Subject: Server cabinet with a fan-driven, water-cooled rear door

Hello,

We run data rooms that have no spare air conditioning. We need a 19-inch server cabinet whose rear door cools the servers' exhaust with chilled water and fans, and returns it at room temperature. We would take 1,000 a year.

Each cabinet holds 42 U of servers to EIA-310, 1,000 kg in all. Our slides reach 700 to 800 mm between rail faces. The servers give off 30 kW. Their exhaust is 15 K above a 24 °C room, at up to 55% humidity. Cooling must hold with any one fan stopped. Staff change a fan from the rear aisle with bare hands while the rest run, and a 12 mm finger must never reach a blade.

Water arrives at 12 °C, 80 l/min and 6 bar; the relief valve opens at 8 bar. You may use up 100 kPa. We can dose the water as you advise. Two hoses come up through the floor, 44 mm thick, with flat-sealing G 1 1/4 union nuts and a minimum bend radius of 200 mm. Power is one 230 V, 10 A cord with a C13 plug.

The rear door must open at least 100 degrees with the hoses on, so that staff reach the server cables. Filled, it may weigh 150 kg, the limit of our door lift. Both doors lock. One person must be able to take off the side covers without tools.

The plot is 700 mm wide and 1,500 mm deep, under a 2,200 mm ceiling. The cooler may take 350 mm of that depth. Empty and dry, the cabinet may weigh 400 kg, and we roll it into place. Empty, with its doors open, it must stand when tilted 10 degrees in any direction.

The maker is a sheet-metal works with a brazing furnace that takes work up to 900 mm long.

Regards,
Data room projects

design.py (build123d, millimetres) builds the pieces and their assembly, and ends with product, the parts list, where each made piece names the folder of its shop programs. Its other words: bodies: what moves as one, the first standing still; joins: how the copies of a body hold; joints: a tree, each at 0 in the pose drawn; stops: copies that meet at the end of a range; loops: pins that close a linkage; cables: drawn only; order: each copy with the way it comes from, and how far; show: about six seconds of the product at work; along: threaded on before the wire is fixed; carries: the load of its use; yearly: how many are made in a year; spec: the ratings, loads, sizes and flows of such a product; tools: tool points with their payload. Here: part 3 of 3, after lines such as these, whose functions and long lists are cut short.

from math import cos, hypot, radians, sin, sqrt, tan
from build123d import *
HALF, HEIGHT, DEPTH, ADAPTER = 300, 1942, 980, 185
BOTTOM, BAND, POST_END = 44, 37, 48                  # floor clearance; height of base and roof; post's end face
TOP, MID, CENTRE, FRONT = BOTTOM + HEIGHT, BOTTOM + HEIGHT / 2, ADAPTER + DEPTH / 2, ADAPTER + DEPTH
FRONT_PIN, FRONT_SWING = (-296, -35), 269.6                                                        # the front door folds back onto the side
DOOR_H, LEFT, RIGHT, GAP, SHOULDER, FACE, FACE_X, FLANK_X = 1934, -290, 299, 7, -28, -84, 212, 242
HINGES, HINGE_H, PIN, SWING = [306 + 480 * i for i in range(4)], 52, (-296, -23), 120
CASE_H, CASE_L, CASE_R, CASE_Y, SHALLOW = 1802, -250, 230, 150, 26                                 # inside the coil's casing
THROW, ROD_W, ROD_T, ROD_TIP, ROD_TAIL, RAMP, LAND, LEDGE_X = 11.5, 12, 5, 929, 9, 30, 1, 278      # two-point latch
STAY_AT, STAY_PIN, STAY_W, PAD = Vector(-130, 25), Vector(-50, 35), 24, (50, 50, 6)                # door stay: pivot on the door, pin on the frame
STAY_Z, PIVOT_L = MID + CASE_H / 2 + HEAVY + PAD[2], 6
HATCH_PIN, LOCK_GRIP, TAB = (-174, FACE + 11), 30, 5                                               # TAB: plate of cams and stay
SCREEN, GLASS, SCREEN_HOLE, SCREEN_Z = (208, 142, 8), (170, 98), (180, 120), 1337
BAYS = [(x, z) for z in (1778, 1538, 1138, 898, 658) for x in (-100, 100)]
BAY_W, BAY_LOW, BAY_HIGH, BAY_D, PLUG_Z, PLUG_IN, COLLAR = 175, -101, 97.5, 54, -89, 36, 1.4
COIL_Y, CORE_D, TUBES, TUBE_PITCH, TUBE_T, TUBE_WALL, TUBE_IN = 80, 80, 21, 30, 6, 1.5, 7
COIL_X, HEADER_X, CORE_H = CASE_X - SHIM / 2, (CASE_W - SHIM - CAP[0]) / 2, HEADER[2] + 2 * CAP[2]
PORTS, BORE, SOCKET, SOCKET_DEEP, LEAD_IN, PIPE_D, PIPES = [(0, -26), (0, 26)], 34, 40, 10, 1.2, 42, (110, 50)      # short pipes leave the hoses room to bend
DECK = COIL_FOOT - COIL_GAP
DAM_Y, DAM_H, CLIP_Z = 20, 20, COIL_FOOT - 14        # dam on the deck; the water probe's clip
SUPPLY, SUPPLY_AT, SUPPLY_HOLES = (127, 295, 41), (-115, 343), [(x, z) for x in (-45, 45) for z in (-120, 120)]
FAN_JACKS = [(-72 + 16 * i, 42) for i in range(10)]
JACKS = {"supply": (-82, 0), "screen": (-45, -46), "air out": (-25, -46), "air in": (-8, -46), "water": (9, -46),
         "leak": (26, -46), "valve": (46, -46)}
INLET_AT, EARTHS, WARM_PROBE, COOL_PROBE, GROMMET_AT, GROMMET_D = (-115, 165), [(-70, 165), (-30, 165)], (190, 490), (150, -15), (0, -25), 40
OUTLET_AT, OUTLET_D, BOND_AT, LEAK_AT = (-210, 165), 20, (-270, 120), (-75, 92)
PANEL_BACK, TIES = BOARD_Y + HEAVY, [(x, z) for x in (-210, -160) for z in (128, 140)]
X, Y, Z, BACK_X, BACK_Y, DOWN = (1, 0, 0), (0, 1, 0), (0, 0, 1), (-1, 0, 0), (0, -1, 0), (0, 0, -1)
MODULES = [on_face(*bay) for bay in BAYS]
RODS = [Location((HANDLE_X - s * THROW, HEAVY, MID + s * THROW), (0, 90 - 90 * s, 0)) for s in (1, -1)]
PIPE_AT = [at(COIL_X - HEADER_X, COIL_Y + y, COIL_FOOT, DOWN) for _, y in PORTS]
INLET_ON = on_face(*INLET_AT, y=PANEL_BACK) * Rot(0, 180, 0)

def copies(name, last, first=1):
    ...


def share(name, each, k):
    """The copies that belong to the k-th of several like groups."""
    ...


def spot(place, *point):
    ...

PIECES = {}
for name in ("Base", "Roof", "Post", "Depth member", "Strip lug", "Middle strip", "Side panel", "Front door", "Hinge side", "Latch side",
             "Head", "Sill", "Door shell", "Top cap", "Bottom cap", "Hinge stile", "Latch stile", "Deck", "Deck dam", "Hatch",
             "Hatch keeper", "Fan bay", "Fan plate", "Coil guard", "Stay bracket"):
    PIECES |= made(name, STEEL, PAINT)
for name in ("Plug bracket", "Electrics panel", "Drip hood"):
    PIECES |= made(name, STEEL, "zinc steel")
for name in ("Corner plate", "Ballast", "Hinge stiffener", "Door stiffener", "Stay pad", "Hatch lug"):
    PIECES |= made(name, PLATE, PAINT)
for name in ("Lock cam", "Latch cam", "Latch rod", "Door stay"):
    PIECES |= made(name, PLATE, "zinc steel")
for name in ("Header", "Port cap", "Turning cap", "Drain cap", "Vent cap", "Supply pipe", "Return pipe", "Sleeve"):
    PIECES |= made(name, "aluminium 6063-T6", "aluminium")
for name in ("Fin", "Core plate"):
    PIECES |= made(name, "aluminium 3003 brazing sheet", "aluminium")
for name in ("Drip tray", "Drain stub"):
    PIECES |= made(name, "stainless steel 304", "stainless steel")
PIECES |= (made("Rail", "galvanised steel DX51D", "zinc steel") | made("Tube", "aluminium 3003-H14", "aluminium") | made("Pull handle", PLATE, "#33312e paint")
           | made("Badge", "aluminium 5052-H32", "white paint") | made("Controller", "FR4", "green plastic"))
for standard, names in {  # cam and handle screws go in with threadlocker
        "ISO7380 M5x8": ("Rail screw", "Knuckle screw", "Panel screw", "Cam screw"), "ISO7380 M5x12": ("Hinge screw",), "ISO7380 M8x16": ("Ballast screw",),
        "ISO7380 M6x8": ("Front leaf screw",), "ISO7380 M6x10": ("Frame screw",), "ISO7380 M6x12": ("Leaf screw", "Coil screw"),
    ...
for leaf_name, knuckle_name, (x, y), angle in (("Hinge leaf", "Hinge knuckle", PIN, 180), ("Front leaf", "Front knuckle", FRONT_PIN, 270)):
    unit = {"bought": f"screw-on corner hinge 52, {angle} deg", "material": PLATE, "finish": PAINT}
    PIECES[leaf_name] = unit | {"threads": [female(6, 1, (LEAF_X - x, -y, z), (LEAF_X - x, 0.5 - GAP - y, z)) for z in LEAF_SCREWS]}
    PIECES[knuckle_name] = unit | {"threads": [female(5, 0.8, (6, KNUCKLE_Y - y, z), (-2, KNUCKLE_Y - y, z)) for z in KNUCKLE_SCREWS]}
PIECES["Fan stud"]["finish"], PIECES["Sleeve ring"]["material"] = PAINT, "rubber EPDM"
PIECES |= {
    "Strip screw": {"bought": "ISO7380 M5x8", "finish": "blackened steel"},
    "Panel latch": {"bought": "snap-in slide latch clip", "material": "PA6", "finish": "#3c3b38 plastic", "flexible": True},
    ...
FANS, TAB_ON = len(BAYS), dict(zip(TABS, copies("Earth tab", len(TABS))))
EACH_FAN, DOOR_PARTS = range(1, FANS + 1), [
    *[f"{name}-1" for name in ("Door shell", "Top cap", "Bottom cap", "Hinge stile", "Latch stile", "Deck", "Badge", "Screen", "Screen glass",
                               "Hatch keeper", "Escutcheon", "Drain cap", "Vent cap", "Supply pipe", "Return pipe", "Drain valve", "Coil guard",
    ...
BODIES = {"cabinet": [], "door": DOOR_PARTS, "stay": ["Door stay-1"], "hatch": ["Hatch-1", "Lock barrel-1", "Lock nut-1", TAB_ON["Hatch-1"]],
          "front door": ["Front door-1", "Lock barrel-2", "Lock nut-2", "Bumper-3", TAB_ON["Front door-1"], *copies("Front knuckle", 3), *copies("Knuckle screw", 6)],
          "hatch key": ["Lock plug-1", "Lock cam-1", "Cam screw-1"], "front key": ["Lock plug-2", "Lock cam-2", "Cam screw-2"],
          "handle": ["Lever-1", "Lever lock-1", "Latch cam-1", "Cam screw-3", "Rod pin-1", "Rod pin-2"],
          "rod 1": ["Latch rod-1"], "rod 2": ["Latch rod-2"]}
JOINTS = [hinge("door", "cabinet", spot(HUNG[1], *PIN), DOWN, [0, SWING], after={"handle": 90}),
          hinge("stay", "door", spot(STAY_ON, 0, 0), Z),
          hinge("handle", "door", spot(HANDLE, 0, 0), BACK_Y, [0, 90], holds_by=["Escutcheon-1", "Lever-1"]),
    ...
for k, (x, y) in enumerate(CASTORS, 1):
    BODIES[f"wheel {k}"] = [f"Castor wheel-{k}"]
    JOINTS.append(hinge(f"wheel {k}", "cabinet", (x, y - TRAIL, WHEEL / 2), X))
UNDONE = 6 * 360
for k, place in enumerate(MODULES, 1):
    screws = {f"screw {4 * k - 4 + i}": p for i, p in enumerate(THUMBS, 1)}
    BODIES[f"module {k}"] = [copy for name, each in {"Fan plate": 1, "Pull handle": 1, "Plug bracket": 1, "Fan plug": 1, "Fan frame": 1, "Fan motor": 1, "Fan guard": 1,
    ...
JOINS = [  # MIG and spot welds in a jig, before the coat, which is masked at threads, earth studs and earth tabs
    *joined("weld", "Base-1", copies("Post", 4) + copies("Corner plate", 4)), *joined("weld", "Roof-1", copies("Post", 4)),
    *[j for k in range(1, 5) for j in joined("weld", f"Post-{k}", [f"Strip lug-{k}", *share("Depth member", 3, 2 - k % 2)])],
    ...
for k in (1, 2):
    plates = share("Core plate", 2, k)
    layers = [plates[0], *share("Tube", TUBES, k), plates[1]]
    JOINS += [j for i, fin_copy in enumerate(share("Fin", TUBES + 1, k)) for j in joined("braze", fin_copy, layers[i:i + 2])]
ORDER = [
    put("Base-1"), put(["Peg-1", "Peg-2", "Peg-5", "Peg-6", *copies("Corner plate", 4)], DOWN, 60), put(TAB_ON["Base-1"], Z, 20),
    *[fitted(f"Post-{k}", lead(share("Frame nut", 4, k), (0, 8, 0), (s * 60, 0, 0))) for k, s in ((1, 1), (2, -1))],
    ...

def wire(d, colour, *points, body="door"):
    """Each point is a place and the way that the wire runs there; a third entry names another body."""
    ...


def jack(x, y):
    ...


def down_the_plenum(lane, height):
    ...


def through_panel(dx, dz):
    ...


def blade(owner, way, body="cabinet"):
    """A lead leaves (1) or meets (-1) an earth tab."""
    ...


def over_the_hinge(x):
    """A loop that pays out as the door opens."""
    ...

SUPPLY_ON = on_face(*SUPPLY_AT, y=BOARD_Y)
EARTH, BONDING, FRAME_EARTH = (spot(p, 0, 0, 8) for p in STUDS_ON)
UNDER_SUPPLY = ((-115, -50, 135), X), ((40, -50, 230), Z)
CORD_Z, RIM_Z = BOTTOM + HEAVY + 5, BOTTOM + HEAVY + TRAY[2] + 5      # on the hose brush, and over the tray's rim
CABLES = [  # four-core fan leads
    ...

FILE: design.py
    *[wire(4, "black", (spot(p, 0, PLUG_Z, -BAY_D - 10), Y), *down_the_plenum(k, z + PLUG_Z - 30), jack(*FAN_JACKS[k])) for k, (p, (_, z)) in enumerate(zip(MODULES, BAYS))],
    # screen and probes
    wire(4, "grey", ((0, FACE + 30, SCREEN_Z), Y), *down_the_plenum(10, SCREEN_Z - 50), ((10, -45, 420), DOWN), jack(*JACKS["screen"])),

    wire(3, "grey", ((*COOL_PROBE, DECK - 6), DOWN), ((120, -45, 420), DOWN), jack(*JACKS["air out"])),
    wire(3, "grey", ((WARM_PROBE[0], PANEL_BACK - 6, WARM_PROBE[1]), BACK_Y), ((140, -45, 400), DOWN), jack(*JACKS["air in"])),
    wire(3, "grey", ((COIL_X - HEADER_X + PIPE_D / 2 + 8, COIL_Y + PORTS[1][1], CLIP_Z + 6), X), ((-170, 60, 260), DOWN), *through_panel(-3, 2), *UNDER_SUPPLY, jack(*JACKS["water"])),
    wire(3, "orange", ((LEAK_AT[0] - 55, LEAK_AT[1], BOTTOM + 7), Z, "cabinet"), *over_the_hinge(-170), *through_panel(3, 2), *UNDER_SUPPLY, jack(*JACKS["leak"])),
    # the leak sensor's cord lies round the hoses, under the header that the tray doesn't reach
    wire(4, "orange", ((LEAK_AT[0] - 55, LEAK_AT[1] + 4, BOTTOM + 7), Z), ((-158, 125, RIM_Z), BACK_X), ((-215, 134, CORD_Z), BACK_X), ((-252, 80, CORD_Z), BACK_Y),
         ((-215, 26, CORD_Z), X), ((-158, 55, RIM_Z), X), ((LEAK_AT[0] - 55, LEAK_AT[1] - 4, BOTTOM + 7), DOWN), body="cabinet"),
    # mains, and its earth to a stud of its own
    *[wire(3, colour, (spot(INLET_ON, x, y, -25), BACK_Y), (spot(INLET_ON, x, 0, -36), BACK_Y), end) for colour, x, y, end in (
        ("brown", 7, -2, (spot(SUPPLY_ON, -7, -SUPPLY[1] / 2, 36), Z)), ("blue", -7, -2, (spot(SUPPLY_ON, 7, -SUPPLY[1] / 2, 36), Z)), ("green", 0, 2, (EARTH, Y)))],
    # bonding: supply, door, hatch, adapter frame, cabinet, front door, side panels and strips
    wire(3, "green", (BONDING, BACK_Y), (spot(SUPPLY_ON, 45, -SUPPLY[1] / 2, 25), Z)),
    wire(3, "green", (BONDING, BACK_Y), ((-35, -60, 300), Z), blade("Deck-1", -1, "door")),
    wire(3, "green", blade("Deck-1", 1, "door"), ((-150, -55, 420), DOWN), blade("Hatch-1", -1, "hatch")),
    wire(4, "green", (FRAME_EARTH, Z, "cabinet"), *over_the_hinge(-180), *through_panel(0, -3), ((-115, -45, 130), X), (BONDING, Y)),
    wire(4, "green", (FRAME_EARTH, Z, "cabinet"), ((-230, 170, 110), Y, "cabinet"), blade("Base-1", -1)),
    wire(4, "green", blade("Roof-1", 1), ((220, FRONT - 20, TOP - 200), Y, "cabinet"), blade("Front door-1", -1, "front door")),
    *[wire(3, "green", blade(member_copy, 1), blade(name, -1)) for k in (1, 2)
      for member_copy, name in zip(share("Depth member", 3, k), (f"Side panel-{2 * k - 1}", f"Middle strip-{k}", f"Side panel-{2 * k}"))],

    # 48 V, 30 A, on two cores of 4 mm2 each way
    *[wire(4, colour, (spot(SUPPLY_ON, SUPPLY[0] / 2, 40 - 5 * i, 36), X), jack(JACKS["supply"][0], JACKS["supply"][1] - 5.08 * i))
      for i, colour in enumerate(("red", "red", "black", "black"))]]
SWAPPED = [f"screw {i}" for i in range(4 * FANS - 3, 4 * FANS + 1)]

product = {
    "name": "42 U server cabinet with active rear-door heat exchanger", "yearly": 1000,
    "pieces": PIECES, "bodies": BODIES, "joins": JOINS, "joints": JOINTS, "cables": CABLES, "order": ORDER,
    "loops": [*[{"between": ["door", f"rod {k}"], "type": "slot", "along": Z, "axis": Y, "at": spot(p, 0, ROD_T / 2, CASE_H / 2 - THROW)} for k, p in enumerate(RODS, 1)],
              {"between": ["stay", "cabinet"], "type": "slot", "along": tuple((STAY_PIN - STAY_AT).normalized()), "axis": Z, "at": (STAY_PIN.X, STAY_PIN.Y, STAY_Z + TAB / 2)}],
    "stops": [{"joint": "door", "at": SWING, "between": ["Door stay-1", "Stay pin-2"]},
              {"joint": "front door", "at": FRONT_SWING, "between": ["Bumper-3", "Side panel-4"]}],
    "carries": [{"on": copies("Rail", 4), "newtons": 10000}],
    "spec": {"size": [2 * HALF, None, TOP], "volts": 230, "watts": 1550, "rated_kg": 1000,
             "mates": [["Rail-1", "rack 19 posts"], ["Mains inlet-1", "C14"], ["Supply pipe-1", "G1 1/4"], ["Return pipe-1", "G1 1/4"]],
             "swap": {"pull": BACK_Y, "grip": "Pull handle-1", "release": "screw 1", "tools": False, "undo": copies("Thumb screw", 4)},
             "air": {"in": Y, "watts": 30000, "rise": 15}, "loop": {"of": "PG25", "lpm": 80, "bar": 6, "inlet": 12},
             # the water carries 25% inhibited glycol, as an aluminium coil needs; hoses, strainer and control valve are the site's
             "flows": [{"of": "water", "bar": 6, "in": spot(PIPE_AT[0], 0, 0, PIPES[0] - 5), "out": spot(PIPE_AT[1], 0, 0, PIPES[1] - 5)}]},
    "show": [{"move": {f"fan {k}": 1080 for k in EACH_FAN}, "light": True, "seconds": 1.5, "steady": True},
             {"move": dict.fromkeys(SWAPPED, UNDONE), "seconds": 0.4}, {"move": {f"module {FANS}": 80}, "seconds": 0.7},
             {"move": {f"module {FANS}": 0}, "seconds": 0.7}, {"move": dict.fromkeys(SWAPPED, 0), "seconds": 0.4},
             {"move": {"handle": 90}, "seconds": 0.5}, {"move": {"door": 100}, "seconds": 2}]}
